We run semiconductor front-end modules in our own fabs and pay for their repairs. We need an atmospheric wafer handling robot: it lifts, turns and reaches to carry one 300 mm wafer at a time between cassettes, an aligner and a load lock. It must find which cassette slots are filled. Particles on a wafer cost us more than the robot does, and so does an hour of standstill, so wearing and damaged parts must be quick to change.

The robot bolts to the tool's deck with four M12 bolts on 174 × 222 mm. The deck is open under the robot. The tool gives 24 V DC, vacuum at -80 kPa in a 4 mm tube, and leads with D-sub plugs from the rear. Cassettes have a 10 mm pitch. An emergency stop must brake the arm under control before power is cut (IEC 60204-1, category 1), and the lift must not drop. The robot ships with its arm on.

We buy 250 a year. The maker is a precision machine shop with no budget for moulds or casting patterns; one fitter builds each robot.

| Need | Target or limit |
|---|---|
| Payload | 1 kg |
| Reach, column axis to wafer centre | at least 650 mm |
| Turning | a full turn, at 360°/s |
| Lift | at least 350 mm, at 300 mm/s |
| Radius swept when turning with a wafer | at most 300 mm |
| Repeatability at the wafer | ±0.1 mm |
| Height, lift down | at most 900 mm |
| Body on the deck, without plugs | at most 300 × 300 mm |
| Mass | at most 40 kg |
| Supply | 24 V, 360 W |
| Air at the wafer | ISO 14644-1 class 3 |
| Price | at most 15,000 dollars |

## Design

**Reaching 650 mm from inside a 300 mm circle**

The two radii set the arm. A plain slide would need about 500 mm of travel plus its carriage, so its rail alone would fill the 600 mm circle, with open bearings at wafer height. I take two equal links that fold over each other. The wafer's centre sits 322 mm from the wrist. To reach 650 mm, the links must be at least (650 - 322) / 2 = 164 mm long. With a link end of 58.5 mm radius, the swept circle allows 241 mm. I choose 203 mm.

The arm stops 83° from folded, so the reach is 2 × 203 × sin 83° + 322 = 725 mm. With the wrist drawn about 211 mm behind the axis, the wafer's rim and the elbow both sweep about 262 mm.

Belts keep the hand on a straight line: 102 teeth at the shoulder drive 51 at the elbow, and 30 fixed on the elbow post drive 60 at the wrist. Motors in the elbow and wrist would add mass, heat and power leads where I want none. One motor extends the arm; two together swing it.

**Turning without gears**

A gearhead with 1 arcminute of lost motion moves the wafer 725 × 0.00029 = 0.21 mm, all of the ±0.1 mm band. Strain-wave gears avoid that, but they wear and need grease. I use two equal direct drives, stacked on one axis, with 22-bit encoders. The upper turns an 80 mm hollow shaft and the inner link; the lower turns a 28 mm shaft inside it and the shoulder pulley.

At full reach 1 kg has 1 × 0.725² = 0.53 kg m², and I allow 0.3 for the arm. With the arm straight nearly all the swing torque falls on the lower motor. Its 13.5 N m peak reaches or stops 360°/s in 0.83 × 6.28 / 13.5 = 0.39 s. Rated torque is 4.5 N m. The peak puts 13.5 / 0.0487 = 277 N in the inner belt and 13.5 / 0.0287 = 471 N in the outer; the 9 mm steel-cord belts may carry 530 N. At its 150 N of tension the outer belt's slack run goes limp above 300 N and could skip teeth, so it needs about 240 N. Pulley grooves follow the tooth's flanks, so that reversing takes up no gap.

Each drive has two angular-contact bearings about 55 mm apart. With 4 kg of arm centred 250 mm out plus the payload, the tilt at rest is 17 N m, or about 310 N on each bearing. At 360°/s arm and load also pull outward with (4 × 0.25 + 0.725) × 6.28² = 68 N, 0.53 m higher up, which makes about 1 kN. The outer shaft, 80 × 68 mm and 469 mm long, tilts 17,000 × 469 / (193,000 × 961,000) = 0.00004 rad, which is 0.03 mm at the wafer.

A simple pin stop can't allow more than a full turn. A floating ring between the drives is carried along by one pin until one of its two urethane cords meets another pin, which gives 380°. The cord must absorb 0.83 × 6.28² / 2 = 16 J and the motor's push; whether it can has to be worked out.

**Lifting the drives too**

The drives could stay at the bottom and turn the shafts through splines. But 0.02 mm of play at 14 mm radius is 1 mm at the wafer. So the drives ride on the carriage, on two size 15 rails.

I estimate 22 kg moving; with payload that is 226 N. A 16 × 5 mm ball screw and a 0.43 N m servo give 0.43 × 2π × 0.9 / 0.005 = 486 N, rated as 480, and 300 mm/s at 3600 rpm. Holding takes 226 × 0.005 / 2π = 0.18 N m; the spring brake has 1.3. The screw stands 97.5 mm off the axis, which adds 22 N m. With the arm's 17 N m, each of the four blocks, 132 mm apart, sees about 150 N at rest. At the lift's peak force that grows 810 / 226 = 3.6 times, and a full swing adds up to 180 N: about 700 N, where size 15 blocks are rated for several kN.

**Getting under a wafer**

The blade is 2.7 mm thick under the wafer and 4 mm outside its rim. The pad's ribs stand 3.0 mm above its underside. In a 10 mm pitch with a 0.8 mm wafer, 6.2 mm remains for entry and lifting. A ceramic blade would be stiffer, but it costs more and breaks when it hits a cassette, at the operator's expense. I take 6061. As a cantilever from the wrist plate it sags about 2.3 mm under 1 kg and 0.3 mm under a 0.13 kg wafer.

The pad's 33 mm sealed circle pulls 855 mm² × 0.08 MPa = 68 N. A wafer pulls outward with 0.13 × 0.725 × 6.28² = 3.7 N. Even at the vacuum switch's -55 kPa, or 47 N, that needs a friction coefficient of only 0.08, so it is safe at any reach. A 1 kg load at full reach and full speed pulls outward with 29 N, which needs a friction coefficient of 0.37. I won't count on that, so heavy loads turn with the arm drawn in. The processor enforces that: only a load declared as a wafer may turn at 360°/s with the arm out.

The blade comes off with four M3 screws, and two dowels return its replacement to place. For shipping, the hand turns 84° on a dovetail clamp to lie over the links. A pin marks the working position. The clamp should hold about 25 N m against the 13.5 the wrist can see; that needs testing. At each start the mapping sensor must find a taught edge, so that a hand off its pin is noticed.

**Clean air and moving leads**

Nothing rubs on the polished shaft: the cap leaves 0.6 mm round it. A fan draws air down through the foot. All leads run inside. Ten cross to the carriage in an energy chain. The vacuum tube and mapper cable go up the inner shaft and through hollow elbow and wrist posts. At both posts they lie in coils, which bend instead of twisting; only along the shaft do they twist.

The controller sits in the column: three equal amplifiers on one slope of the rear web; power, interface and processor boards on the other. Sockets, valve and brake release sit in a rear bay. An open stop loop closes the lift brake and ramps the arm down; relays must then cut the motor supply, but their delay, over 0.39 s, isn't in the model yet. A resistor takes the sinking lift's energy.

**Making 250 a year**

Without moulds or patterns, most of the frame and carriage, the links and the blade are milled from 6061 plate, so pockets have cutter radii and most features face one of two sides. Housings, pulleys, posts and shafts are turned. Pulleys are hard anodised against belt wear. Rotor hubs are 7075, posts 303 stainless, shafts 304. Shells are 5052 sheet, cut, bent and rolled. Motors, encoders, bearings, rails, screw, belts, valve and sensors are bought. The price aim decides for plate over castings, for two identical drives and for three identical amplifiers.

**Putting it together and opening it again**

The frame goes on the foot, then the lift motor and screw. The drives are built on the bench, where a spacer is ground to each stack to set the bearing preload. They hang under the yoke, and the carriage runs down onto its rails. Then come web, boards, panel, top plate and cap. The arm follows from shoulder to wrist: each slack belt is laid on and then tensioned by two idlers on slotted brackets. Shells come off for the boards; the lift motor comes out through the foot.

**Check against the brief**

- Payload 1 kg: met by the drives; the grip limits it as said, and the outer belt's tension and the blade's sag are open.
- Reach: met, 725 mm at the stop.
- Turning: 380° between stops, met. 360°/s is met with a wafer, but missed with 1 kg at full reach. The pad must grip harder, or you must allow slower turns there, which I have yet to ask.
- Lift: met, 394 mm between limit sensors and 300 mm/s.
- Swept radius: met, 262 mm.
- Repeatability: to be tested; belt stretch is the doubt.
- Height: met, 806.5 mm.
- Body: met, 258 × 264 mm.
- Deck, vacuum and leads: met, M12 holes on 174 × 222 mm, a 4 mm push-in fitting, D-sub sockets at the rear.
- Shipping with the arm on: the hand folds in, but a lock for the arm must still be drawn.
- Mass: to be weighed. I specify 37 kg: the pieces add up to 36.3, and I allow 0.7 for the leads and the parts on the boards.
- Supply: 24 V and 360 W, met. With 15 A the motor bus would take 15 × 24 = 360 W alone, but boards and brake draw on the same supply. Their fuses pass up to 3 A, so the processor holds the bus under 12 A: (12 + 3) × 24 = 360 W. Some moves may get slower by this and must be timed again.
- 10 mm pitch: met with wafers, 6.2 mm of room less 0.3 mm of sag.
- Class 3 air: to be tested.
- Emergency stop: 0.39 s by calculation; the relays' delay must still be added, and the stop tested. The lift's brake holds seven times the load.
- Finding filled slots: the sensor looks backward out of the wrist; to be tested.
- Quick repair: to be timed.
- Price: not costed. Plate, repeated drives and boards, and the aluminium blade serve it.

Weak spots, the first two still open: the blade clears the elbow lid by only 3 mm, and I estimate 1.4 mm of sag there with 1 kg at rest. At the lift's peak, up to 3.6 times that, it could touch: the hand must sit higher, or the lift move more gently with heavy loads. The retainer of the screw's bearings would yield at about 570 N of upward pull, so the lift may not push down with its full 810 N: downward its amplifier gives the rated 9 A at most, which is 480 N. That leaves out the clamping, which already bends the plate by up to 0.3 mm, so the plate must become thicker and be bent less. The post pulley and elbow post are reamed together and must be replaced as a pair.

Two dangers I don't accept. The power board's supply diode would overheat at a lasting 13 A; I expect about 1 A on average, and this needs a thermal test. A fault could draw 13 A without blowing the 15 A fuse, so a bimetal switch is clamped to the diode, of the same type as the braking resistor's and in series with it. At 110 °C it opens the stop loops; the test must show that this comes before a fire. The model draws the boards bare, so it shows neither diode nor switch.

The brake release needs the supply, so with it alone a hand caught under the arm would stay caught in a power failure, and a released lift sinks onto the hand. So the lift can be raised by hand, without supply and with its brake closed: a 4 mm hex key goes through a 6 mm hole in the cap into the upper end of the screw. The brake takes 1.3 N m and the load 0.2, together 21 N at the end of a 70 mm key, and each clockwise turn of the screw lifts the arm 5 mm. The shaft's surface is 97.5 - 40 = 57.5 mm from the screw's axis and stops the long leg, so after at most 300° the key is pulled out and set in again on the shaft's other side. The link stays 45 mm above the cap, so the key's short leg goes in under it. The key ships with the robot, on a tag that says which way to turn it, how to set it past the shaft, to take it out before the supply returns and to keep it at the tool.

Besides these open points, two things hold up the release: the diode's thermal test, and a trial that the controller keeps the turning limit for heavy loads, the 12 A limit and the limit on the lift's downward push.

design.py (build123d, millimetres) builds the pieces and their assembly, and ends with product, the parts list, where each made piece names the folder of its shop programs. Its other words: bodies: what moves as one, the first standing still; joins: how the copies of a body hold; joints: a tree, each at 0 in the pose drawn; holds_by: the pair that keeps a setting, or hand, or load; stops: copies that meet at the end of a range; couples: gears, screws, belts and cables; followers: pushed along until they touch; cables: drawn only; order: each copy with the way it comes from, and how far; show: about six seconds of the product at work; stands: false if it is held, hung or bolted down; mounted: what a wall, door or bench holds; pushed: stays until it is moved on; part_of: the larger machine; yearly: how many are made in a year; spec: the ratings, loads, sizes and flows of such a product; drives: what moves each axis; tools: tool points with their payload; unit: two parts of one bought reducer or screw; tolerances: datums, sizes and fits that matter, by piece. Part 1 of 5:

FILE: design.py
"""Atmospheric wafer robot: a lift, two coaxial direct drives, a belt-coupled two-link arm and a vacuum blade."""

import math
from dataclasses import dataclass

from build123d import *


# ---------------------------------------------------------------- Standards and patterns

PITCH = {1.6: 0.35, 2: 0.4, 3: 0.5, 4: 0.7, 5: 0.8, 6: 1}
TAP_DRILL = {1.6: 1.25, 2: 1.6, 3: 2.5, 4: 3.3, 5: 4.2, 6: 5}
CLEARANCE = {1.6: 1.8, 2: 2.4, 3: 3.4, 4: 4.5, 5: 5.5, 6: 6.6}
CAP_HEAD = {3: 5.5, 4: 7, 5: 8.5, 6: 10}  # ISO 4762
COUNTERBORE = {3: 6, 4: 8, 5: 9, 6: 11}
BUTTON_HEAD = {3: (5.7, 1.65), 4: (7.6, 2.2)}  # ISO 7380
SUNK_HEAD = 2.24  # ISO 10642, in diameters
HEX_KEY = {2: 1.3, 3: 2, 4: 2.5, 5: 3, 6: 4}
BEARINGS = {"608": (8, 22, 7), "7001": (12, 28, 8), "71804": (20, 32, 7), "6805": (25, 37, 7), "71810": (50, 65, 7), "71813": (65, 85, 10)}
BEARING_CORNER = {"71813": 0.6}  # ISO 582, at the bore
LOCKNUTS = {"KM1": (12, 1, 22, 17, 4), "KM5": (25, 1.5, 38, 32, 7), "KM10": (50, 1.5, 70, 61, 11)}  # DIN 981: thread, pitch, outside, nose, height
STANDOFF_D = 4.2
PLAY = 0.04  # of a pilot or a bonded seat, taken off the shaft
GRIP, LIGHT_GRIP = 0.02, 0.01  # of a pressed ring or dowel, and of a journal or a thin dowel
LOWER_GRIP, UPPER_GRIP, STATOR_GRIP = 0.04, 0.05, 0.08  # of the outer rings and the stator, which are shrunk into a drive's aluminium: they stay tight to 50 K over the room
FLOAT = 0.5  # the room of a bearing's ring that must be free along the axis
LEAD_IN = 0.5
PILOT_POSITION, DOWEL_POSITION = 0.025, 0.015  # the zones of a pilot and of the dowel's hole beside it
SLOT_SPARE = 1  # a dowel's slot is so much longer than the dowel is thick


def seat_of(bearing, grip=GRIP):
    return BEARINGS[bearing][1] - grip


def tight(d):
    """The reamer for the hole that keeps a dowel."""
    return round(d - (GRIP if d > 3 else LIGHT_GRIP), 2)


def polar(radius, angle):
    return (radius * math.cos(math.radians(angle)), radius * math.sin(math.radians(angle)))


def ring_of(radius, count, start=0):
    return [polar(radius, start + 360 * k / count) for k in range(count)]


def grid(xs, ys):
    return [(x, y) for x in xs for y in ys]


def both(value):
    return (-value, value)


def mirrored(half):
    """A closed outline from its half on the +y side; a third number is a corner's radius."""
    return [*half, *[(x, -y, *rest) for x, y, *rest in reversed(half) if y]]


def top(z):
    return Plane.XY.offset(z)


def under(z):
    return Plane((0, 0, z), x_dir=(1, 0, 0), z_dir=(0, 0, -1))


def flank(angle, distance, z=0):
    """An upright face that looks outward at that angle: x runs across it and y upward."""
    return Plane((*polar(distance, angle), z), x_dir=(*polar(1, angle + 90), 0), z_dir=(*polar(1, angle), 0))


@dataclass(frozen=True)
class Holes:
    """A pattern of equal holes. kind: plain, reamed, seat (with a lead-in), tapped, counterbored or countersunk; d: the hole's or its screw's size."""

    kind: str
    d: float
    at: list
    face: Plane
    depth: float
    sink: float = 0
    blind: bool = False

    @property
    def drill(self):
        return {"tapped": TAP_DRILL, "counterbored": CLEARANCE, "countersunk": CLEARANCE}.get(self.kind, {}).get(self.d, self.d)

    @property
    def drill_depth(self):
        return self.depth + (2 * PITCH[self.d] if self.kind == "tapped" and self.blind else 0)

    @property
    def mouths(self):
        """On a face that looks down, the pattern is given as seen from above."""
        flip = -1 if self.face.z_dir.Z < -0.5 else 1
        return [self.face.location * Pos(x, flip * y) for x, y in self.at]

    def seats(self, place, lift=0):
        """Where the screws or pins of this pattern sit, once the piece stands at place."""
        return [place * mouth * Pos(0, 0, lift - self.sink) for mouth in self.mouths]


def drill(*patterns):
    """Cuts hole patterns into the part that is being built."""
    down = (Align.CENTER, Align.CENTER, Align.MAX)
    for holes in patterns:
        with Locations(*holes.mouths):
            Cylinder(holes.drill / 2, holes.drill_depth, align=down, mode=Mode.SUBTRACT)
            if holes.kind == "tapped":
                Cylinder(holes.d / 2, holes.depth, align=down, mode=Mode.SUBTRACT)
            if holes.kind == "counterbored":
                Cylinder(COUNTERBORE[holes.d] / 2, holes.sink, align=down, mode=Mode.SUBTRACT)
            if holes.kind in ("countersunk", "seat"):
                head = SUNK_HEAD * holes.d / 2 if holes.kind == "countersunk" else holes.d / 2 + LEAD_IN
                Cone(holes.drill / 2, head, head - holes.drill / 2, align=down, mode=Mode.SUBTRACT)


def dowel_slot(d, pair, z=0):
    """The first of two dowels has a round hole. The second runs in this slot, which points at the first: it clocks the piece and leaves their distance free."""
    (x0, y0), (x1, y1) = pair
    with BuildSketch(top(z)) as slot, Locations((x1, y1)):
        SlotOverall(d + SLOT_SPARE, d + PLAY / 2, rotation=math.degrees(math.atan2(y1 - y0, x1 - x0)))
    return slot.sketch


def chamfered(profile):
    """The corners (r, z) of a turned profile that is given as (diameter, z) or (diameter, z, chamfer)."""
    corners, points = [], [Vector(p[0] / 2, p[1]) for p in profile]
    for k, p in enumerate(profile):
        here = points[k]
        ends = [here + (points[n % len(points)] - here).normalized() * p[2] for n in (k - 1, k + 1)] if len(p) > 2 else [here]
        corners += [(v.X, v.Y) for v in ends]
    return corners


def half_section(profile):
    with BuildSketch(Plane.XZ) as section:
        Polygon(*chamfered(profile), align=None)
    return section.sketch


def rounded(corners, z=0):
    """A sketch through (x, y) or (x, y, corner radius)."""
    area = sum(a[0] * b[1] - a[1] * b[0] for a, b in zip(corners, [*corners[1:], corners[0]]))
    with BuildSketch(top(z)) as outline:
        Polygon(*[c[:2] for c in corners][:: 1 if area > 0 else -1], align=None)
        for x, y, radius in (c for c in corners if len(c) > 2):
            fillet(outline.vertices().sort_by_distance((x, y, 0))[0], radius)
    return outline.sketch


def sharp_corners(sketch):
    """The vertices at which the edges of a sketch that is being built meet at an angle."""
    def leaving(edge, vertex):
        return edge.tangent_at(0) if (edge.position_at(0) - Vector(vertex)).length < 1e-4 else -edge.tangent_at(1)

    pairs = [(v, [e for e in sketch.edges() if any((Vector(w) - Vector(v)).length < 1e-4 for w in e.vertices())]) for v in sketch.vertices()]
    return [v for v, edges in pairs if len(edges) == 2 and leaving(edges[0], v).dot(leaving(edges[1], v)) > -0.999]


# ---------------------------------------------------------------- Pose and ranges

LINK = 203  # shoulder to elbow, and elbow to wrist
HEADING = 276  # of the line along which the wrist travels
UNFOLDED = 13  # the shoulder's angle from the folded arm
STOWED = 84  # the blade is turned so far off its line, to lie over the links for shipping
STROKE = 400
THETA_RANGE = 380
REACH_ENDS = (-80, 83)  # from the folded arm

INNER_ANGLE = HEADING - 90 + UNFOLDED
OUTER_ANGLE = HEADING + 90 - UNFOLDED
ELBOW_AT = polar(LINK, INNER_ANGLE)
WRIST_AT = polar(2 * LINK * math.sin(math.radians(UNFOLDED)), HEADING)

# ---------------------------------------------------------------- Column

FOOT_X, FOOT_Y, FOOT_T, FOOT_CORNER = 242, 264, 13, 36
FOOT_RECESS, FOOT_OPENING = 2, 130
COLUMN_R, COLUMN_FLAT, SHELL_T = 126, 117, 1.5
SHELL_BEND_R, SHELL_LAND = 3, 2
SEAM_Y, SEAM_GAP, SEAM_SCREW_OFFSET = -23, 1, 8
SEAM_LEVELS = [29 + 191 * k for k in range(4)]
BAY_W, BAY_BOTTOM, BAY_TOP = 83, 26, 441
CAP_D, CAP_T, CAP_TOP, CAP_GAP = 258, 12, 680, 0.6
CAP_POCKET, CAP_BOSS_D = (120, 224, 8), 14  # inside, outside, depth: it lightens the cap from below
SHAFT_D, SHAFT_BORE = 80, 68  # turned and ground from 90 x 68 hollow bar

# Frame: two plates, two uprights and a rear web
FLOOR_T, TOP_T, TOP_OPENING = 12, 10, 110
FLOOR_Z = FOOT_T - FOOT_RECESS
DECK_Z = FLOOR_Z + FLOOR_T
CAP_Z = CAP_TOP - CAP_T
TOP_Z = CAP_Z - TOP_T
SHELL_Z = FOOT_T + 0.5
SHELL_H = CAP_Z - 0.5 - SHELL_Z
FRAME_X = COLUMN_FLAT - SHELL_T
UPRIGHT_W, UPRIGHT_T, UPRIGHT_L = 84, 12, TOP_Z - DECK_Z
UPRIGHT_X = FRAME_X - UPRIGHT_T / 2
UPRIGHT_SCREW_Y = 23
UPRIGHT_POCKET, UPRIGHT_POCKET_Y = (165, 18, 9), 22
CABLE_HOLE_AT, CABLE_HOLE = (0, 105), (46, 28)
FAN_ANGLE, FAN_R, FAN_W, FAN_T, FAN_HOLE, FAN_PITCH = 315, 97, 40, 10, 37, 32
BUMPER_X, BUMPER_D, BUMPER_H, BUMPER_SUNK = 76, 16, 10, 6

# Lift guides, size 15
RAIL_W, RAIL_H, RAIL_L, RAIL_START, RAIL_GROOVE, RAIL_SINK = 15, 12.5, 620, 5, 2, 5.3
RAIL_HOLES = [10 + 60 * k for k in range(11)]
BLOCK_W, BLOCK_L, BLOCK_H, BLOCK_LIFT, BLOCK_PITCH = 34, 57, 24, 4.5, 26
FLAG_T, FLAG_L, FLAG_H, FLAG_PITCH, FLAG_LEVEL = 1.5, 25, 24, 12, 140
LIMIT_Y, LIMIT_PITCH, LIMIT_TRIP = -27.75, 18, 3  # the sensors trip so far before the bumpers
LIMIT_LEVELS = (FLAG_LEVEL - FLAG_H / 2 + LIMIT_TRIP, FLAG_LEVEL + STROKE + FLAG_H / 2 - LIMIT_TRIP)

# Lift drive
SCREW_AT = (0, -97.5)
SCREW_D, SCREW_LEAD = 16, 5
RAISING_KEY, RAISING_SOCKET, RAISING_HOLE = 4, 5, 6  # without supply, a hex key turns the screw through the cap, against the closed brake
PILLAR_D, PILLAR_L, PILLAR_X = 16, 100, 38
LIFT_MOTOR_D, LIFT_MOTOR_L, LIFT_PILOT, LIFT_BOLT_R, LIFT_SHAFT_D = 52, 80, 26, 19, 8
LIFT_ENCODER_D, LIFT_ENCODER_L, LIFT_BRAKE_D, LIFT_BRAKE_L, LIFT_WELL = 48, 12, 44, 26, 53
MOUNT_L, MOUNT_W, MOUNT_CORNER, MOTOR_PLATE_T = 100, 38, 14, 8
BRIDGE_H, BRIDGE_ARCH, BRIDGE_SPAN, BRIDGE_THROAT = 60, 41, 44, 24
BRIDGE_FOOT = 25  # beside the retainer the bridge is cut down to this, and the energy chain hangs over it
RETAINER_L, RETAINER_W, RETAINER_T, RETAINER_BORE = 64, 34, 3, 22
COUPLING_D, COUPLING_L, SCREW_END_D = 25, 30, 10
NUT_D, NUT_L, NUT_FLANGE_D, NUT_FLANGE_W, NUT_FLANGE_T, NUT_BOLT_R = 28, 43, 48, 40, 10, 19
LIFT_MOTOR_Z = DECK_Z + PILLAR_L
BRIDGE_Z = LIFT_MOTOR_Z + MOTOR_PLATE_T
RETAINER_NIP = 0.3  # the fixed bearings stand so far out of their seat, so that the retainer clamps them
SCREW_Z = BRIDGE_Z + BRIDGE_H + RETAINER_NIP
COUPLING_Z = BRIDGE_Z + 4
STEADY_Z = TOP_Z + 2

# Carriage
PAN_T, PAN_POCKET_D, PAN_FLOOR, PAN_NOTCH = 15, 104, 3, 12
CHEEK_W, CHEEK_T, CHEEK_SCREW_Y, CHEEK_WINDOW, CHEEK_DATUM = 54, 10, 20, (76, 30), 2
YOKE_T, YOKE_OPENING, YOKE_EAR_W, YOKE_EAR = 12, 90, 56, 22
CARRIAGE_X, CARRIAGE_Y, CARRIAGE_DIAGONAL = 84, 70, 102  # the corners are cut where x + y reaches the last
CHEEK_X = FRAME_X - UPRIGHT_T + RAIL_GROOVE - BLOCK_H
PAN_Z = DECK_Z + BUMPER_H - BUMPER_SUNK

# Direct-drive modules, two alike
MODULE_D, MODULE_PILOT, TIE_R, MODULE_TWIST = 140, 117, 64.5, 15
HOUSING_H, SHIELD_H, SHIELD_ROOF = 54, 46, 38
STATOR_D, STATOR_BORE, STATOR_H, STATOR_SEAT = 120, 76, 34, 39
STATOR_LOCK_Z, STATOR_LOCK_DEPTH, STATOR_LOCK_ANGLES = 22, 2, (90, 270)  # two set screws enter the stack
ROTOR_D, ROTOR_BORE, ROTOR_H = 75, 60, 28
HUB_BORE, HUB_FLANGE_D, HUB_Z, HUB_ROTOR_SEAT, HUB_SHOULDER, HUB_FACE = 40, 86, 20, 62, 82, 91
ABUTMENT, ABUTMENT_T = (65.6, 70), 1  # the 71813's inner ring asks a shoulder of 68.2 or more
SCALE_D, SCALE_H, HEAD_R, HEAD_SIZE = 76, 6, 45.5, (13, 30, 10)
STATOR_LEAD_Z, ENCODER_LEAD_Z = 8, 32
SHAFT_BOLT_R, SHAFT_DOWEL_ANGLE, REGISTER = (SHAFT_D + SHAFT_BORE) / 4, 22.5, 2
MODULE_H = HOUSING_H + SHIELD_H
THETA_Z = PAN_Z + PAN_T
REACH_Z = THETA_Z + MODULE_H
YOKE_Z = REACH_Z + MODULE_H
CHEEK_L = 2 * MODULE_H
BLOCK_PLACES = (34, CHEEK_L - 34)
JUNCTION_ANGLE = 315
THETA_MODULE_ANGLE, REACH_MODULE_ANGLE = (JUNCTION_ANGLE + turn for turn in both(MODULE_TWIST / 2))

# Theta's stop: a pin in the hub takes a floating ring along until one of two urethane cords in the ring meets a pin in the housing.
THETA_PIN_D, THETA_PIN_L, THETA_PIN_TIP, THETA_PIN_ANGLE = 5, 16, 48, 202.5
RING_D, RING_BORE, RING_T, RING_NOSE_R, RING_NOSE_ANGLE = 116.4, 97, 11.5, 43.9, 9
CORD_D, CORD_PLAY, CORD_END = 8, 0.2, 154  # a cord ends so many degrees from the housing's pin
RING_PIN_D, RING_PIN_R, RING_ROOM, SHIELD_ROOM_D = 6, (RING_D - CORD_D) / 2, REGISTER + RING_T + 0.6, 113
RING_SWING = THETA_RANGE / 2 - 180 + RING_NOSE_ANGLE
RING_ANGLE = HEADING + THETA_PIN_ANGLE
CORD_START = RING_SWING + math.degrees(math.asin(RING_PIN_D / 2 / RING_PIN_R))

# Inner shaft
SPINDLE_D, SPINDLE_BORE, JOURNAL_D, JOURNAL_L, SPINDLE_THREAD = 28, 18, 25, 25, 8
KEY_W, KEY_H, KEY_L, KEY_SUNK, KEY_PLACE = 6, 4, 16, 2.5, 16  # the keys clock the hubs, and the locknuts clamp them solid
KEYWAY_DEPTH = 1.7
KEYWAY_TO = JOURNAL_D / 2 + KEYWAY_DEPTH
ADAPTER_T, ADAPTER_HUB, FLANGE_SEAT = 8, 36, 3.5

# Connector bay
WEB_T, WEB_BEND_R, WEB_Y, WEB_KNEE, WEB_EDGE = 2, 2, 88, 96, 114
WEB_LEVELS = [30 + 115 * k for k in range(6)]
WEB_WINDOW, WEB_WINDOW_R, WEB_WINDOW_Z = (58, 235), 6, 140
WEB_SLOT, WEB_SLOT_LEVELS, GROMMET_WALL, GROMMET_LIP = (38, 18), (13, 186, 372), 2, 1
PANEL_T, PANEL_BEND_R, PANEL_W, PANEL_DEPTH, PANEL_H = 1, 1, 86, 27, 420
PANEL_SCREW_X, PANEL_SCREW_LEVELS = 35, (14, 210, 400)
DSUB = {"E": (30.8, 25, 16.9), "A": (39.1, 33.3, 25.2), "B": (53, 47, 39)}  # IEC 60807: flange, screw pitch, shell
DSUB_W, DSUB_SHELL_W, SOCKET_PLAY = 12.5, 8.3, 0.5
SOCKETS = {"Signal socket": ("B", 16, 158), "Pendant socket": ("A", 16, 54), "Power socket": ("A", -16, 54), "Host socket": ("E", -16, 158)}
RELEASE_AT, RELEASE_D = (-16, 222), 12
VALVE_AT, VALVE_SIZE, VALVE_PITCH, VALVE_HOLE = (22, 325), (30, 36, 22), 26, 15
BOARD_L, BOARD_W, BOARD_T, BOARD_HOLE, BOARD_INSET, BOARD_STANDOFF = 140, 50, 1.6, 3.2, 4.5, 8
BOARD_LEVELS = (98, 276, 500)
GUARD_W, GUARD_T, GUARD_STANDOFF, GUARD_SCREW_X, GUARD_SCREW_LEVELS, GUARD_MARGIN = 96, 1, 14, 44, (28, 120, 260, 360), 10
RESISTOR_LEVEL, RESISTOR_BODY, RESISTOR_LUG, RESISTOR_PITCH, RESISTOR_TAG = 520, (15, 50, 15), (7, 10, 2), (21.4, 39.7), 10
THERMAL_TAB, THERMAL_BODY, THERMAL_PITCH, THERMAL_LEG = (15.4, 10, 1.3), (9, 10, 4.4), 5, 6  # TO-220, under one of the resistor's screws

# Junction board and energy chain at the carriage's front right corner; a lane is measured along that corner's flank
JUNCTION_W, JUNCTION_T, JUNCTION_WINDOW_W, JUNCTION_SCREW_X = 54, 1.5, 30, 18
JUNCTION_BOARD_L, JUNCTION_BOARD_W, JUNCTION_BOARD_LANE, JUNCTION_BOARD_Z, JUNCTION_STANDOFF = 64, 46, 4, 108, 6
JUNCTION_WINDOWS = ((5, 74), (142, 180))
CHAIN_W, CHAIN_H, CHAIN_BORE, CHAIN_R, CHAIN_OUT = 22.5, 15, (16, 10.5), 28, 101  # it hangs in a loop of that radius, so far from the axis
CHAIN_LINKS, CHAIN_PITCH = 16, 20
CHAIN_SPARE = (CHAIN_LINKS * CHAIN_PITCH - STROKE / 2 - math.pi * CHAIN_R) / 2  # its straight run under the lower end link, at either end of the stroke
CHAIN_END_L, CHAIN_END_SCREWS, CHAIN_BRACKET_T, CHAIN_BRACKET_SCREWS = 24, (11, 19), 10, (5, 19)
ANCHOR_T, ANCHOR_SCREW_Y, ANCHOR_SCREWS = 12.5, -36, (6, 18)
MOVING_END_Z = YOKE_Z - CHAIN_END_L
FIXED_END_Z = MOVING_END_Z + STROKE / 2
MOVING_SEAT, FIXED_SEAT = (lane + CHAIN_H / 2 for lane in both(CHAIN_R))
DUCT_Z, DUCT_W, DUCT_DEPTH, DUCT_NOTCH = 488, 30, 4, 6  # the chain's leads cross the right upright under the shell

# ---------------------------------------------------------------- Arm

FLANGE_D, FLANGE_T, FLANGE_Z, FLANGE_BOLT_R = 122, 5, 720, 56.5
INNER_H, INNER_W, HUB_D, BLEND_R = 36, 117, 145, 8.5
OUTER_H, OUTER_W, BOSS_D, BOSS_DROP, BOSS_BLEND_R, COLLAR_D, COLLAR_H = 17.5, 78, 113, 2, 4.5, 77, 4.7
SHOULDER_LID_D, ELBOW_LID_D, LID_T, SHOULDER_LID_BOLT_R, ELBOW_LID_BOLT_R = 142, 101, 2.5, 56, 38
SHOULDER_LID_EDGE, ELBOW_LID_ANGLE = 1.2, 58
COVER_T, COVER_RIM, COVER_GAP, INNER_COVER_R, OUTER_COVER_X = 1.5, 2, 0.2, 61.3, 31
INNER_Z = FLANGE_Z + FLANGE_T
OUTER_Z = INNER_Z + INNER_H + 3.5
HAND_Z = OUTER_Z + OUTER_H + LID_T + 3  # with 1 kg on the pad, the blade sags 1.4 of these 3 mm over the elbow's lid

# Inside the links
SHOULDER_ROOM_D, SHOULDER_OPENING, INNER_ROOF = 103, 102, 5
ISLAND = [(0, 9), (77, 9), (77, 23.5), (53, 32), (0, 32)]
ELBOW_ROOM_D, ELBOW_FOOT_D, ELBOW_FOOT_T, ELBOW_BOLT_R, ELBOW_NECK_D = 61, 82, 8.5, 36, 56
ELBOW_WELL_D, ELBOW_WELL_FLOOR, ELBOW_WELL_BORE, NECK_BOLT_R = 71, 4.5, 30, 22
ELBOW_GATE_W, ELBOW_GATE_END, ELBOW_GATE_LIP, LID_POCKET = 8, 48.5, 6, 1.5
OUTER_ROOM_W, OUTER_ROOF = 70, 2.2
WRIST_ROOM_D, WRIST_FOOT_D, WRIST_FOOT_T, WRIST_BOLT_R, WRIST_NECK_D = 60, 74, 3.4, 33, 58.5
POST_D, POST_BORE, POST_COLLAR, POST_BOLT_R = 20, 10, 23.5, 7.5
POST_GROOVE_W, ELBOW_GROOVE, WRIST_GROOVE = 9, 4.2, 2.4
TRAY_D, TRAY_T, TRAY_BORE, TRAY_HUB_D, TRAY_H, TRAY_GATE = ELBOW_WELL_D - 1, 0.8, 9, 24, 4.2, (-42, 60)
TUBE_D, MAPPER_CABLE_D, BUSH_L, BUSH_SUNK, BUSH_HOLE, BUSH_SQUEEZE = 2, 1.5, 4, 5, 2.5, 0.8  # a slit bush grips both leads in each post
WRIST_COIL_R = {TUBE_D: 13, MAPPER_CABLE_D: 11}
PULLEY_LIP, PULLEY_LIP_BORE, SPACER_L = 1.5, 28, 12
RING_NUT_D, RING_NUT_H, POST_PITCH = 28, 4, 1
STOP_R, STOP_PIN_D, STOP_BUFFER_D, STOP_BUFFER_H = 29.5, 6, 10, 5

# AT3 belts on zero-gap pulleys: a groove has the flanks of the belt's tooth, and a round bottom below its tip
BELT_PITCH, BELT_W, BELT_BACK, CORD_DEPTH, BELT_FLOAT = 3, 9, 0.8, 0.2, 0.2
TOOTH_H, TOOTH_TIP, TOOTH_FLANK, GROOVE_W = 1.1, 1.5, 25, 1.5
TOOTH_ROOT = TOOTH_TIP + 2 * TOOTH_H * math.tan(math.radians(TOOTH_FLANK))
SHOULDER_TEETH, ELBOW_TEETH, POST_TEETH, WRIST_TEETH = 102, 51, 30, 60
IDLER_D, IDLER_FLANGE_D, INNER_IDLER_AT, OUTER_IDLER_AT = 20, 23, (116, 27.7), (100, 17.9)  # for belts of 645 and 546 mm, which have 6.6 and 4 mm of slack without them
IDLER_FLANGE, IDLER_LIFT, IDLER_PLAY = 0.5, 0.2, 0.3
BRACKET_T, BRACKET_RISE, BRACKET_PITCH, BRACKET_OFFSET = 2.5, 1.8, 36, 10
BRACKET_TRAVEL = 5  # a belt's two idlers take up 6.6 or 4 mm of its length, and tension it to 150 N
CLIP_SIZE, CLIP_DROP, INNER_CLIPS, OUTER_CLIPS = (10, 11, 5.8), 3, (60, 100), (60, 128)
INNER_TEETH_Z, OUTER_TEETH_Z = INNER_Z + 12, OUTER_Z + 5.5
INNER_BELT_Z, OUTER_BELT_Z = INNER_TEETH_Z - BELT_FLOAT, OUTER_TEETH_Z - BELT_FLOAT
INNER_BRACKET_SEAT, OUTER_BRACKET_SEAT = (z - IDLER_PLAY - IDLER_FLANGE - IDLER_LIFT + BRACKET_RISE for z in (INNER_BELT_Z - INNER_Z, OUTER_BELT_Z - OUTER_Z))

# Wrist and blade
BLADE_W, BLADE_T, FORK_T, FORK_W, BLADE_ROOT, BLADE_TIP = 78, 4, 2.7, 140, 52, 366
PAD_X, PAD_D, PAD_SEAT, PAD_T, PAD_RIB, PAD_BOLT_R = 322, 50, 1.8, 1, 0.2, 21.5
PAD_SCREW_D, PAD_SCREW_L = 1.6, 2.5
PAD_RINGS, PAD_PORT = ((36, 33), (27, 24), (11, 8)), -8.5
WAFER_STEP = (151.5, 155)  # outside a 300 mm wafer (SEMI M1), which lies on the pad's ribs, 0.3 above the fork
SIGHT_HOLE_AT, SIGHT_HOLE_D = (330.5, 30.5), 8.5
STRIP_W, STRIP_T, STRIP_ENDS = 12, 0.3, (30.5, 320)
SEAM_LINE, SEAM_W = ((102, 20), (292, 20), (338, 62)), 1
TONGUE_ENDS, TONGUE_TOP, WRIST_PLATE_T, BLADE_SCREWS = (40, 93), 9, 6, grid((59, 83), both(28))
BLOCK_TOP, BLOCK_BACK, BLOCK_CORNER, BLOCK_WALL, SKIRT_END = 19, -35, (-30.5, 46.5), 2, 2
WINDOW_W, WINDOW_H, WINDOW_Z, WINDOW_DEPTH = 55, 7.5, 11, 6
KEY_HOLE_D = 2.5  # under the window: a key reaches the hand's set screw through it
# Vacuum way and timing clamp
TAB_START, TAB_W, TAB_T, PORT_X, PORT_D, CHANNEL_W, CHANNEL_DEPTH, SEAL_POCKET = 29, 18, 3, 33.5, 2, 3, 0.9, (6.4, 0.8)
SPIGOT_D, CLAMP_LIP, CLAMP_RING_T, CLAMP_BOLT_R, TIMING_R, TIMING_PIN = 44, 1.8, 3.7, 19, 27, 2
CLAMP_PLAY, SET_SCREW_D, SET_SCREW_L = 0.1, 4, 8  # the clamp ring is a dovetail: a cone point under its 45 degree flank wedges the plate down on the pulley
SPIGOT_PLAY = 0.3  # more than the dovetail's, so that the set screw draws the far flank tight as well
SET_SCREW_Z = WRIST_PLATE_T / 2
SET_SCREW_TIP = SPIGOT_D / 2 - CLAMP_PLAY + SET_SCREW_Z - CLAMP_LIP
NUT_PLATE, NUT_PLATE_T = (36, 68), 3
NUT_PLATE_X = sum(x for x, y in BLADE_SCREWS) / len(BLADE_SCREWS)
BLADE_DOWEL_AT = grid((NUT_PLATE_X,), both(16))
MAPPER_X, MAPPER_SIZE, MAPPER_SCREWS = -23.5, (14, 60, 10.5), grid((-23.5,), both(26))
BLOCK_SCREWS = grid((-23,), both(38))


def pulley_d(teeth):
    return teeth * BELT_PITCH / math.pi - 2 * CORD_DEPTH


# ---------------------------------------------------------------- Column: foot, frame, shells and cap

FAN_AT = polar(FAN_R, FAN_ANGLE)
FOOT_BOLT_AT, FOOT_DOWEL_AT = grid(both(88), both(38)), grid(both(92), (0,))
UPRIGHT_SCREW_AT, UPRIGHT_DOWEL_AT = grid(both(UPRIGHT_X), both(UPRIGHT_SCREW_Y)), grid(both(UPRIGHT_X), (0,))
CAP_BOLT_AT, BUMPER_AT = ring_of(70, 4, 45), grid(both(BUMPER_X), (0,))

FOOT_MOUNTING = Holes("plain", 13.5, grid(both(87), both(111)), top(FOOT_T), FOOT_T)  # M12 bolts of the tool's deck
FOOT_MOTOR_WAY = Holes("plain", LIFT_WELL, [SCREW_AT], top(FLOOR_Z), FLOOR_Z)  # the lift motor is changed from below
FOOT_SCREWS = Holes("counterbored", 6, FOOT_BOLT_AT, under(0), FLOOR_Z, sink=6.5)
FOOT_DOWELS = Holes("reamed", tight(6), FOOT_DOWEL_AT, top(FLOOR_Z), FLOOR_Z)


def column_section(radius, flat, z=0):
    with BuildSketch(top(z)) as section:
        Circle(radius)
        Rectangle(2 * flat, 3 * radius, mode=Mode.INTERSECT)
        fillet(section.vertices(), 12)
    return section.sketch


def floor_openings():
    """Ways for the outside cables and the fan's air."""
    with BuildSketch() as openings:
        with Locations(CABLE_HOLE_AT):
            SlotOverall(*CABLE_HOLE)
        with Locations(FAN_AT):
            Circle(FAN_HOLE / 2)
    return openings.sketch


def foot_outline():
    x, y = FOOT_X / 2, FOOT_Y / 2
    return rounded(mirrored([(x, y - FOOT_CORNER, 8), (x - FOOT_CORNER, y, 8), (FOOT_CORNER - x, y, 8), (-x, y - FOOT_CORNER, 8)]))


def foot_recess():
    return column_section(COLUMN_R + SHELL_T, COLUMN_FLAT + SHELL_T, FLOOR_Z)


def frame_outline():
    return column_section(COLUMN_R - SHELL_T - 0.2, FRAME_X)


def make_foot():
    with BuildPart() as part:
        extrude(foot_outline(), FOOT_T)
        chamfer(part.faces().sort_by(Axis.Z)[-1].edges(), LEAD_IN)
        extrude(foot_recess(), FOOT_RECESS, mode=Mode.SUBTRACT)
        Hole(FOOT_OPENING / 2)
        extrude(floor_openings(), FOOT_T, mode=Mode.SUBTRACT)
        drill(FOOT_MOUNTING, FOOT_MOTOR_WAY, FOOT_SCREWS, FOOT_DOWELS)
    return part.part


FLOOR_FOOT_THREADS = Holes("tapped", 6, FOOT_BOLT_AT, under(0), FLOOR_T)
FLOOR_FOOT_DOWEL = Holes("reamed", 6, FOOT_DOWEL_AT[:1], under(0), FLOOR_T)
FLOOR_UPRIGHT_SCREWS = Holes("counterbored", 5, UPRIGHT_SCREW_AT, under(0), FLOOR_T, sink=5.5)
FLOOR_UPRIGHT_DOWELS = Holes("reamed", 5, UPRIGHT_DOWEL_AT, under(0), FLOOR_T)
FLOOR_PILLAR_SCREWS = Holes("counterbored", 6, grid(both(PILLAR_X), SCREW_AT[1:]), under(0), FLOOR_T, sink=6.5)
FLOOR_FAN_THREADS = Holes("tapped", 3, [(FAN_AT[0] + x, FAN_AT[1] + y) for x, y in ring_of(FAN_PITCH / math.sqrt(2), 4, FAN_ANGLE + 45)], under(0), FLOOR_T)
FLOOR_POCKET = Holes("plain", 130, [(0, 0)], under(0), 9, blind=True)
FLOOR_BUMPER_SEATS = Holes("plain", BUMPER_D + 2, BUMPER_AT, top(FLOOR_T), BUMPER_SUNK, blind=True)


def floor_outline():
    with BuildSketch() as outline:
        add(frame_outline())
        with Locations((SCREW_AT[0], SCREW_AT[1] - LIFT_WELL / 2)):
            SlotCenterToCenter(LIFT_WELL, LIFT_WELL, rotation=90, mode=Mode.SUBTRACT)
    return outline.sketch


def make_floor_plate():
    with BuildPart() as part:
        extrude(floor_outline(), FLOOR_T)
        extrude(floor_openings(), FLOOR_T, mode=Mode.SUBTRACT)
        extrude(dowel_slot(FLOOR_FOOT_DOWEL.d, FOOT_DOWEL_AT), FLOOR_T, mode=Mode.SUBTRACT)
        drill(FLOOR_POCKET, FLOOR_BUMPER_SEATS, FLOOR_FOOT_THREADS, FLOOR_FOOT_DOWEL, FLOOR_UPRIGHT_SCREWS, FLOOR_UPRIGHT_DOWELS, FLOOR_PILLAR_SCREWS, FLOOR_FAN_THREADS)
    return part.part


TOP_UPRIGHT_SCREWS = Holes("counterbored", 5, UPRIGHT_SCREW_AT, top(TOP_T), TOP_T, sink=5.5)
TOP_UPRIGHT_DOWELS = Holes("reamed", 5, UPRIGHT_DOWEL_AT, top(TOP_T), TOP_T)
TOP_CAP_SCREWS = Holes("counterbored", 4, CAP_BOLT_AT, under(0), TOP_T, sink=4.5)
TOP_SCREW_WAY = Holes("plain", 18, [SCREW_AT], top(TOP_T), TOP_T)
TOP_WINDOWS = Holes("plain", 36, ring_of(98, 4, 45), top(TOP_T), TOP_T)
TOP_BUMPER_SEATS = Holes("plain", BUMPER_D + 2, BUMPER_AT, under(0), BUMPER_SUNK, blind=True)
TOP_CAP_SEAT = Holes("seat", TOP_OPENING, [(0, 0)], top(TOP_T), TOP_T)
TOP_BEARING_SEAT = Holes("seat", BEARINGS["608"][1], [SCREW_AT], top(TOP_T), CAP_Z - STEADY_Z + FLOAT, blind=True)  # H7: the outer ring slides


def make_top_plate():
    with BuildPart() as part:
        extrude(frame_outline(), TOP_T)
        drill(TOP_CAP_SEAT, TOP_WINDOWS, TOP_BUMPER_SEATS, TOP_BEARING_SEAT, TOP_UPRIGHT_SCREWS, TOP_UPRIGHT_DOWELS, TOP_CAP_SCREWS, TOP_SCREW_WAY)
    return part.part


def upright_holes(side):
    """x runs up the column and z inward; side is 1 for the right upright and -1 for the left."""
    seam = grid([z - DECK_Z for z in SEAM_LEVELS], [side * (SEAM_Y + y) for y in both(SEAM_SCREW_OFFSET)])
    holes = {
        "rail": Holes("tapped", 4, grid([RAIL_START + x for x in RAIL_HOLES], (0,)), top(UPRIGHT_T - RAIL_GROOVE), UPRIGHT_T - RAIL_GROOVE),
        "seam": Holes("tapped", 4, seam, top(UPRIGHT_T), UPRIGHT_T),
        "web": Holes("tapped", 4, grid([-side * x for x in WEB_LEVELS], (0,)), flank(side * 90, UPRIGHT_W / 2, UPRIGHT_T / 2), 8, blind=True),
    }
    for name, end in (("foot", flank(180, 0, UPRIGHT_T / 2)), ("head", flank(0, UPRIGHT_L, UPRIGHT_T / 2))):
        holes[name] = Holes("tapped", 5, grid(both(UPRIGHT_SCREW_Y), (0,)), end, 13, blind=True)
        holes[name + " dowel"] = Holes("reamed", tight(5), [(0, 0)], end, 8, blind=True)
    if side < 0:
        holes["sensor"] = Holes("tapped", 3, grid([z - DECK_Z + x for z in LIMIT_LEVELS for x in both(LIMIT_PITCH / 2)], (-LIMIT_Y,)), top(UPRIGHT_T), UPRIGHT_T)
    else:
        holes["anchor"] = Holes("countersunk", 4, grid([FIXED_END_Z - DECK_Z + z for z in ANCHOR_SCREWS], (ANCHOR_SCREW_Y,)), under(0), UPRIGHT_T)
    return holes


def upright_pockets(side):
    """They lighten the bar between the seam's screws, and spare the limit sensors on the left and the duct on the right."""
    length, width, _ = UPRIGHT_POCKET
    between = [(low + high) / 2 - DECK_Z for low, high in zip(SEAM_LEVELS, SEAM_LEVELS[1:])]
    with BuildSketch() as pockets:
        with Locations(*(grid(between[:2], both(UPRIGHT_POCKET_Y)) if side > 0 else [*grid(between, (-UPRIGHT_POCKET_Y,)), (between[1], UPRIGHT_POCKET_Y)])):
            SlotOverall(length, width)
        if side > 0:
            with Locations(*grid((between[2] + length / 4 + 2,), both(UPRIGHT_POCKET_Y))):
                SlotOverall(length / 2 - 4, width)
    return pockets.sketch


def lead_duct():
    with BuildSketch() as duct, Locations((DUCT_Z - DECK_Z, 0)):
        Rectangle(DUCT_W, UPRIGHT_W + DUCT_W)
    return duct.sketch


def rail_seat():
    with BuildSketch(top(UPRIGHT_T)) as seat, Locations((UPRIGHT_L / 2, 0)):
        Rectangle(UPRIGHT_L + 2 * RAIL_W, RAIL_W + 0.1)
    return seat.sketch


def upright(side):
    with BuildPart() as part:
        Box(UPRIGHT_L, UPRIGHT_W, UPRIGHT_T, align=(Align.MIN, Align.CENTER, Align.MIN))
        extrude(rail_seat(), -RAIL_GROOVE, mode=Mode.SUBTRACT)
        extrude(Pos(0, 0, UPRIGHT_T) * upright_pockets(side), -UPRIGHT_POCKET[2], mode=Mode.SUBTRACT)
        if side > 0:
            extrude(lead_duct(), DUCT_DEPTH, mode=Mode.SUBTRACT)
        drill(*upright_holes(side).values())
    return part.part


def make_right_upright():
    return upright(1)


def make_left_upright():
    return upright(-1)


# A shell runs flat from the seam, takes a tight bend and a short land, and is rolled between them.
SHELL_KNEE_X = FRAME_X - SHELL_BEND_R
SHELL_KNEE_Y = math.sqrt((COLUMN_R - SHELL_T - SHELL_BEND_R) ** 2 + SHELL_LAND**2 - SHELL_KNEE_X**2)
SHELL_BEND = math.degrees(math.atan2(SHELL_KNEE_Y, SHELL_KNEE_X) + math.atan2(SHELL_LAND, COLUMN_R - SHELL_T - SHELL_BEND_R))
FRONT_EDGE, REAR_EDGE = -SEAM_Y + SEAM_GAP / 2, SEAM_Y + SEAM_GAP / 2
SLOT_DEPTH = SEAM_SCREW_OFFSET - SEAM_GAP / 2
BAY_CORNER = 3


def shell_section(edge):
    """The shell bulges toward +y, and its two edges lie at y = edge."""
    with BuildSketch() as section:
        with BuildLine():
            for inset in (0, SHELL_T):
                flat = Line((COLUMN_FLAT - inset, edge), (COLUMN_FLAT - inset, SHELL_KNEE_Y))
                knee = JernArc(flat @ 1, flat % 1, SHELL_BEND_R + SHELL_T - inset, SHELL_BEND)
                land = Line(knee @ 1, knee @ 1 + (knee % 1) * SHELL_LAND)
                ThreePointArc(land @ 1, (0, COLUMN_R - inset), (-(land @ 1).X, (land @ 1).Y))
                mirror([flat, knee, land], Plane.YZ)
            for side in both(1):
                Line((side * COLUMN_FLAT, edge), (side * FRAME_X, edge))
        make_face()
    return section.sketch


def shell(edge, bay):
    with BuildPart() as part:
        extrude(shell_section(edge), SHELL_H, dir=(0, 0, 1))
        with BuildSketch(Plane.YZ), Locations(*[(edge, z - SHELL_Z) for z in SEAM_LEVELS]):
            SlotCenterToCenter(2 * SLOT_DEPTH, CLEARANCE[4])
        extrude(amount=COLUMN_R, both=True, mode=Mode.SUBTRACT)
        if bay:
            with BuildSketch(flank(90, COLUMN_R)), Locations((0, (BAY_BOTTOM + BAY_TOP) / 2 - SHELL_Z)):
                RectangleRounded(BAY_W, BAY_TOP - BAY_BOTTOM, BAY_CORNER)
            extrude(amount=-20, mode=Mode.SUBTRACT)
    return part.part


def make_front_shell():
    return shell(FRONT_EDGE, bay=False)

def make_rear_shell():
    return shell(REAR_EDGE, bay=True)


CAP_BORE = SHAFT_D + 2 * CAP_GAP
CAP_PROFILE = [(CAP_BORE, -REGISTER, LEAD_IN), (TOP_OPENING - PLAY, -REGISTER, LEAD_IN), (TOP_OPENING - PLAY, 0), (CAP_D, 0, LEAD_IN), (CAP_D, CAP_T, LEAD_IN), (CAP_BORE, CAP_T, LEAD_IN)]
CAP_THREADS = Holes("tapped", 4, CAP_BOLT_AT, under(0), 8, blind=True)
CAP_KEY_WAY = Holes("plain", RAISING_HOLE, [SCREW_AT], top(CAP_T), CAP_T)


def cap_pocket():
    inside, outside, _ = CAP_POCKET
    with BuildSketch() as pocket:
        Circle(outside / 2)
        Circle(inside / 2, mode=Mode.SUBTRACT)
        for x, y in CAP_BOLT_AT:
            SlotCenterPoint((0, 0), (x, y), CAP_BOSS_D, mode=Mode.SUBTRACT)
        fillet(sharp_corners(pocket), 11)
    return pocket.sketch


def make_cap():
    with BuildPart() as part:
        revolve(half_section(CAP_PROFILE), Axis.Z)
        extrude(cap_pocket(), CAP_POCKET[2], mode=Mode.SUBTRACT)
        drill(CAP_THREADS, CAP_KEY_WAY)
    return part.part


# The web's outer face runs from the uprights at 45 degrees to the back of the bay.
WEB_TAB_Y = UPRIGHT_W / 2 + WEB_T
WEB_BACK_X = WEB_KNEE - (WEB_Y - WEB_TAB_Y)
WEB_BACK = flank(90, WEB_Y)
WEB_SLOPE = {side: Plane((side * (WEB_KNEE + WEB_BACK_X) / 2, (WEB_TAB_Y + WEB_Y) / 2, 0), x_dir=(-1, side, 0), z_dir=(side, 1, 0)) for side in both(1)}
BOARD_SCREW_AT = grid(both(BOARD_L / 2 - BOARD_INSET), both(BOARD_W / 2 - BOARD_INSET))
PANEL_SCREW_AT = grid(both(PANEL_SCREW_X), PANEL_SCREW_LEVELS)
GUARD_SCREW_AT = grid(both(GUARD_SCREW_X), GUARD_SCREW_LEVELS)
RESISTOR_SCREW_AT = [(side * RESISTOR_PITCH[0] / 2, side * RESISTOR_PITCH[1] / 2) for side in both(1)]
WEB_SCREWS = Holes("plain", CLEARANCE[4], grid(both(UPRIGHT_X), WEB_LEVELS), flank(90, WEB_TAB_Y), WEB_T)
WEB_STANDOFFS = {side: Holes("plain", STANDOFF_D, [(x, level + z) for level in BOARD_LEVELS for z, x in BOARD_SCREW_AT], WEB_SLOPE[side], WEB_T) for side in both(1)}
WEB_GUARD_STANDOFFS = Holes("plain", STANDOFF_D, GUARD_SCREW_AT, WEB_BACK, WEB_T)
WEB_RESISTOR_NUTS = Holes("plain", STANDOFF_D, [(x, RESISTOR_LEVEL + y) for x, y in RESISTOR_SCREW_AT], WEB_BACK, WEB_T)
WEB_PANEL_NUTS = Holes("plain", STANDOFF_D, PANEL_SCREW_AT, WEB_BACK, WEB_T)
WEB_VALVE_WAY = Holes("plain", 38, [(VALVE_AT[0] - 4, VALVE_AT[1])], WEB_BACK, WEB_T)


def make_rear_web():
    step = WEB_T * math.tan(math.radians(22.5))
    outside = [(WEB_EDGE, WEB_TAB_Y), (WEB_KNEE, WEB_TAB_Y, WEB_BEND_R), (WEB_BACK_X, WEB_Y, WEB_BEND_R + WEB_T)]
    inside = [(WEB_EDGE, WEB_TAB_Y - WEB_T), (WEB_KNEE - step, WEB_TAB_Y - WEB_T, WEB_BEND_R + WEB_T), (WEB_BACK_X - step, WEB_Y - WEB_T, WEB_BEND_R)]
    right = inside[::-1] + outside
    with BuildPart() as part:
        extrude(rounded(right + [(-x, *rest) for x, *rest in reversed(right)]), UPRIGHT_L)
        with BuildSketch(WEB_BACK), Locations((0, WEB_WINDOW_Z)):
            RectangleRounded(*WEB_WINDOW, WEB_WINDOW_R)
        extrude(amount=-WEB_T, mode=Mode.SUBTRACT)
        for slope in WEB_SLOPE.values():
            with BuildSketch(slope), Locations(*grid((0,), WEB_SLOT_LEVELS)):
                SlotOverall(*WEB_SLOT)
            extrude(amount=-WEB_T, mode=Mode.SUBTRACT)
        with Locations((WEB_EDGE, WEB_TAB_Y, DUCT_Z - DECK_Z)):
            Box(2 * DUCT_NOTCH, 2 * WEB_T, DUCT_W, mode=Mode.SUBTRACT)
        drill(WEB_SCREWS, *WEB_STANDOFFS.values(), WEB_GUARD_STANDOFFS, WEB_RESISTOR_NUTS, WEB_PANEL_NUTS, WEB_VALVE_WAY)
    return part.part


GUARD_SCREWS = Holes("plain", CLEARANCE[3], GUARD_SCREW_AT, top(GUARD_T), GUARD_T)


def make_lead_guard():
    """It keeps the leads behind the panel out of the carriage's way."""
    low, high = GUARD_SCREW_LEVELS[0] - GUARD_MARGIN, GUARD_SCREW_LEVELS[-1] + GUARD_MARGIN
    with BuildPart() as part:
        with BuildSketch(), Locations((0, (low + high) / 2)):
            RectangleRounded(GUARD_W, high - low, 4)
        extrude(amount=GUARD_T)
        drill(GUARD_SCREWS)
    return part.part


# The panel is built as seen from outside: y runs up the column, z out of the bay.
PANEL_SCREWS = Holes("plain", CLEARANCE[3], PANEL_SCREW_AT, top(PANEL_T), PANEL_T)
PANEL_JACK_SCREWS = Holes("plain", 3.1, [(x, y + dy) for size, x, y in SOCKETS.values() for dy in both(DSUB[size][1] / 2)], top(PANEL_T), PANEL_T)
PANEL_VALVE_SCREWS = Holes("plain", CLEARANCE[3], [(VALVE_AT[0], VALVE_AT[1] + y) for y in both(VALVE_PITCH / 2)], under(0), PANEL_T)
PANEL_HOLES = [PANEL_SCREWS, PANEL_JACK_SCREWS, PANEL_VALVE_SCREWS, *[Holes("plain", d, [at], top(PANEL_T), PANEL_T) for d, at in ((RELEASE_D + 0.2, RELEASE_AT), (VALVE_HOLE, VALVE_AT))]]
PANEL_ROOF_W, PANEL_RELIEF = PANEL_W - 2 * (PANEL_T + PANEL_BEND_R + 1), 2


def dsub_shell(size, grow=0):
    """The keyed outline of a D-sub shell, with its length along y."""
    length, width = DSUB[size][2] / 2 + grow, DSUB_SHELL_W / 2 + grow
    return rounded(mirrored([(width, length + 0.4, 2), (-width, length - 1, 2)]))


def make_connector_panel():
    knee = PANEL_BEND_R + PANEL_T
    with BuildPart() as part:
        with BuildSketch(Plane.XZ):
            RectangleRounded(PANEL_W, 3 * PANEL_DEPTH, knee, align=(Align.CENTER, Align.MIN))
            with Locations((0, PANEL_T)):
                RectangleRounded(PANEL_W - 2 * PANEL_T, 3 * PANEL_DEPTH, PANEL_BEND_R, align=(Align.CENTER, Align.MIN), mode=Mode.SUBTRACT)
            Rectangle(PANEL_W, PANEL_DEPTH, align=(Align.CENTER, Align.MIN), mode=Mode.INTERSECT)
        extrude(amount=-(PANEL_H - knee - PANEL_RELIEF))
        with BuildSketch(Plane.YZ):
            with Locations((PANEL_H, 0)):
                RectangleRounded(3 * PANEL_DEPTH, 3 * PANEL_DEPTH, knee, align=(Align.MAX, Align.MIN))
            with Locations((PANEL_H - PANEL_T, PANEL_T)):
                RectangleRounded(3 * PANEL_DEPTH, 3 * PANEL_DEPTH, PANEL_BEND_R, align=(Align.MAX, Align.MIN), mode=Mode.SUBTRACT)
            with Locations((PANEL_H, 0)):
                Rectangle(knee + PANEL_RELIEF, PANEL_DEPTH, align=(Align.MAX, Align.MIN), mode=Mode.INTERSECT)
        extrude(amount=PANEL_ROOF_W / 2, both=True)
        for size, x, y in SOCKETS.values():
            extrude(Pos(x, y) * dsub_shell(size, SOCKET_PLAY), PANEL_T, mode=Mode.SUBTRACT)
        drill(*PANEL_HOLES)
    return part.part


# ---------------------------------------------------------------- Lift drive

PILLAR_PROFILE = [(0, 0), (PILLAR_D, 0, LEAD_IN), (PILLAR_D, PILLAR_L, LEAD_IN), (0, PILLAR_L)]
PILLAR_THREADS = [Holes("tapped", 6, [(0, 0)], end, 16, blind=True) for end in (under(0), top(PILLAR_L))]


def make_pillar():
    with BuildPart() as part:
        revolve(half_section(PILLAR_PROFILE), Axis.Z)
        drill(*PILLAR_THREADS)
    return part.part


PILLAR_AT, MOUNT_DOWEL_AT = grid(both(PILLAR_X), (0,)), [(-29, 11), (29, -11)]
MOTOR_PLATE_SCREWS = Holes("counterbored", 4, ring_of(LIFT_BOLT_R, 4, 45), top(MOTOR_PLATE_T), MOTOR_PLATE_T, sink=4.2)
MOTOR_PLATE_SEAT = Holes("seat", LIFT_PILOT, [(0, 0)], under(0), MOTOR_PLATE_T)
MOTOR_PLATE_BOLTS = Holes("plain", CLEARANCE[6], PILLAR_AT, top(MOTOR_PLATE_T), MOTOR_PLATE_T)
MOTOR_PLATE_DOWELS = Holes("reamed", tight(4), MOUNT_DOWEL_AT, top(MOTOR_PLATE_T), MOTOR_PLATE_T)


def mount_outline():
    with BuildSketch() as outline:
        RectangleRounded(MOUNT_L, MOUNT_W, MOUNT_CORNER)
    return outline.sketch


def make_motor_plate():
    with BuildPart() as part:
        extrude(mount_outline(), MOTOR_PLATE_T)
        drill(MOTOR_PLATE_SEAT, MOTOR_PLATE_SCREWS, MOTOR_PLATE_BOLTS, MOTOR_PLATE_DOWELS)
    return part.part


RETAINER_SCREW_AT = grid(both(26), both(11))
BRIDGE_SEAT = Holes("seat", BEARINGS["7001"][1], [(0, 0)], top(BRIDGE_H), 2 * BEARINGS["7001"][2] - RETAINER_NIP, blind=True)
BRIDGE_WAY = Holes("plain", BRIDGE_THROAT, [(0, 0)], top(BRIDGE_H), BRIDGE_H - BRIDGE_ARCH)
BRIDGE_BOLTS = Holes("plain", CLEARANCE[6], PILLAR_AT, top(BRIDGE_FOOT), BRIDGE_FOOT)
BRIDGE_THREADS = Holes("tapped", 4, RETAINER_SCREW_AT, top(BRIDGE_H), 9, blind=True)
BRIDGE_DOWEL = Holes("reamed", 4, MOUNT_DOWEL_AT[:1], under(0), 6, blind=True)


def bridge_steps():
    with BuildSketch(top(BRIDGE_FOOT)) as steps, Locations(*grid(both((RETAINER_L + MOUNT_W) / 2), (0,))):
        Rectangle(MOUNT_W, MOUNT_W + 20)
    return steps.sketch


def make_bearing_bridge():
    with BuildPart() as part:
        extrude(mount_outline(), BRIDGE_H)
        extrude(bridge_steps(), BRIDGE_H, mode=Mode.SUBTRACT)
        Box(BRIDGE_SPAN, MOUNT_W, 2 * BRIDGE_ARCH, mode=Mode.SUBTRACT)
        extrude(dowel_slot(BRIDGE_DOWEL.d, MOUNT_DOWEL_AT), BRIDGE_DOWEL.depth, mode=Mode.SUBTRACT)
        drill(BRIDGE_WAY, BRIDGE_SEAT, BRIDGE_BOLTS, BRIDGE_THREADS, BRIDGE_DOWEL)
    return part.part


RETAINER_SCREWS = Holes("plain", CLEARANCE[4], RETAINER_SCREW_AT, top(RETAINER_T), RETAINER_T)


def make_bearing_retainer():
    with BuildPart() as part:
        with BuildSketch():
            RectangleRounded(RETAINER_L, RETAINER_W, 5)
            Circle(RETAINER_BORE / 2, mode=Mode.SUBTRACT)
        extrude(amount=RETAINER_T)
        drill(RETAINER_SCREWS)
    return part.part


# ---------------------------------------------------------------- Carriage

CHEEK_SCREW_AT = grid(both(CHEEK_X - CHEEK_T / 2), both(CHEEK_SCREW_Y))
CHEEK_DOWEL_AT = [(CHEEK_X - CHEEK_T / 2, 0)]  # the right guide is the master; the left cheek floats on its screws, and is tightened on its rail
JUNCTION_R = CARRIAGE_DIAGONAL / math.sqrt(2)
TIE_START = 45


def carriage_outline(ear):
    x, y, side = CARRIAGE_X, CARRIAGE_Y, CHEEK_W / 2
    right = [(CARRIAGE_DIAGONAL - y, y, 8), (CARRIAGE_DIAGONAL - side, side, 9), (x, side, 3), (x, -side, 3), (CARRIAGE_DIAGONAL - side, -side, 9)]
    right += [(YOKE_EAR_W / 2, YOKE_EAR_W / 2 - CARRIAGE_DIAGONAL, 10), (YOKE_EAR_W / 2, SCREW_AT[1] - YOKE_EAR, 10)] if ear else [(CARRIAGE_DIAGONAL - y, -y, 8)]
    return rounded(right + [(-x, *rest) for x, *rest in reversed(right)])


YOKE_CHEEK_SCREWS = Holes("counterbored", 5, CHEEK_SCREW_AT, top(YOKE_T), YOKE_T, sink=5.5)
NUT_SCREW_AT = ring_of(NUT_BOLT_R, 4, 45)
YOKE_NUT_SCREWS = Holes("counterbored", 5, [(x, SCREW_AT[1] + y) for x, y in NUT_SCREW_AT], top(YOKE_T), YOKE_T, sink=5.5)
YOKE_SEAT = Holes("seat", MODULE_PILOT, [(0, 0)], under(0), REGISTER + 0.5, blind=True)
YOKE_SCREW_WAY = Holes("plain", 20, [SCREW_AT], under(0), YOKE_T)
YOKE_TIE_THREADS = Holes("tapped", 5, ring_of(TIE_R, 4, REACH_MODULE_ANGLE + TIE_START), under(0), YOKE_T)
YOKE_DOWELS = Holes("reamed", 4, CHEEK_DOWEL_AT, under(0), 6, blind=True)
YOKE_PLATE_THREADS = Holes("tapped", 3, grid(both(JUNCTION_SCREW_X), (YOKE_T / 2,)), flank(JUNCTION_ANGLE, JUNCTION_R), 6, blind=True)


def make_yoke():
    with BuildPart() as part:
        extrude(carriage_outline(ear=True), YOKE_T)
        Hole(YOKE_OPENING / 2)
        drill(YOKE_SEAT, YOKE_CHEEK_SCREWS, YOKE_NUT_SCREWS, YOKE_SCREW_WAY, YOKE_TIE_THREADS, YOKE_DOWELS, YOKE_PLATE_THREADS)
    return part.part


PAN_CHEEK_SCREWS = Holes("counterbored", 5, CHEEK_SCREW_AT, under(0), PAN_T, sink=8.5)
PAN_MODULE_SCREWS = Holes("counterbored", 5, ring_of(TIE_R, 4, THETA_MODULE_ANGLE + TIE_START - MODULE_TWIST), under(0), PAN_T, sink=8.5)
PAN_PLATE_THREADS = Holes("tapped", 3, grid(both(JUNCTION_SCREW_X), (PAN_T - 5,)), flank(JUNCTION_ANGLE, JUNCTION_R), 6, blind=True)
PAN_NOTCH_Z = 6


def pan_notch():
    with BuildSketch(top(PAN_NOTCH_Z)) as notch, Locations(polar(JUNCTION_R - 10, JUNCTION_ANGLE)):
        Rectangle(44, PAN_NOTCH, rotation=JUNCTION_ANGLE)
    return notch.sketch


def make_cable_pan():
    with BuildPart() as part:
        extrude(carriage_outline(ear=False), PAN_T)
        with BuildSketch(top(PAN_T)):
            Circle((MODULE_PILOT - PLAY) / 2)
        extrude(amount=REGISTER)
        chamfer(part.faces().sort_by(Axis.Z)[-1].edges(), LEAD_IN)
        with BuildSketch(top(PAN_FLOOR)):
            Circle(PAN_POCKET_D / 2)
        extrude(amount=PAN_T, mode=Mode.SUBTRACT)
        extrude(pan_notch(), PAN_T, mode=Mode.SUBTRACT)
        drill(PAN_CHEEK_SCREWS, PAN_MODULE_SCREWS, PAN_PLATE_THREADS)
    return part.part


BLOCK_SCREW_AT = grid(both(BLOCK_PITCH / 2), both(BLOCK_PITCH / 2))
FLAG_PLACE = FLAG_LEVEL - THETA_Z
CHEEK_BLOCK_SCREWS = Holes("counterbored", 4, [(place + x, y) for place in BLOCK_PLACES for x, y in BLOCK_SCREW_AT], top(CHEEK_T), CHEEK_T, sink=4.5)
CHEEK_END_THREADS = [Holes("tapped", 5, grid(both(CHEEK_SCREW_Y), (0,)), end, 11, blind=True) for end in (flank(180, 0, CHEEK_T / 2), flank(0, CHEEK_L, CHEEK_T / 2))]
CHEEK_DOWEL = Holes("reamed", tight(4), [(0, 0)], flank(0, CHEEK_L, CHEEK_T / 2), 7, blind=True)
CHEEK_FLAG_THREADS = Holes("tapped", 3, grid([x - FLAG_PLACE for x in both(FLAG_PITCH / 2)], (0,)), flank(90, CHEEK_W / 2, CHEEK_T / 2), 6, blind=True)


def block_seat():
    """Both guide blocks are pushed against the datum ledge that it leaves."""
    with BuildSketch() as seat, Locations((CHEEK_L / 2, -BLOCK_W / 2)):
        Rectangle(CHEEK_L + CHEEK_W, CHEEK_W, align=(Align.CENTER, Align.MIN))
    return seat.sketch
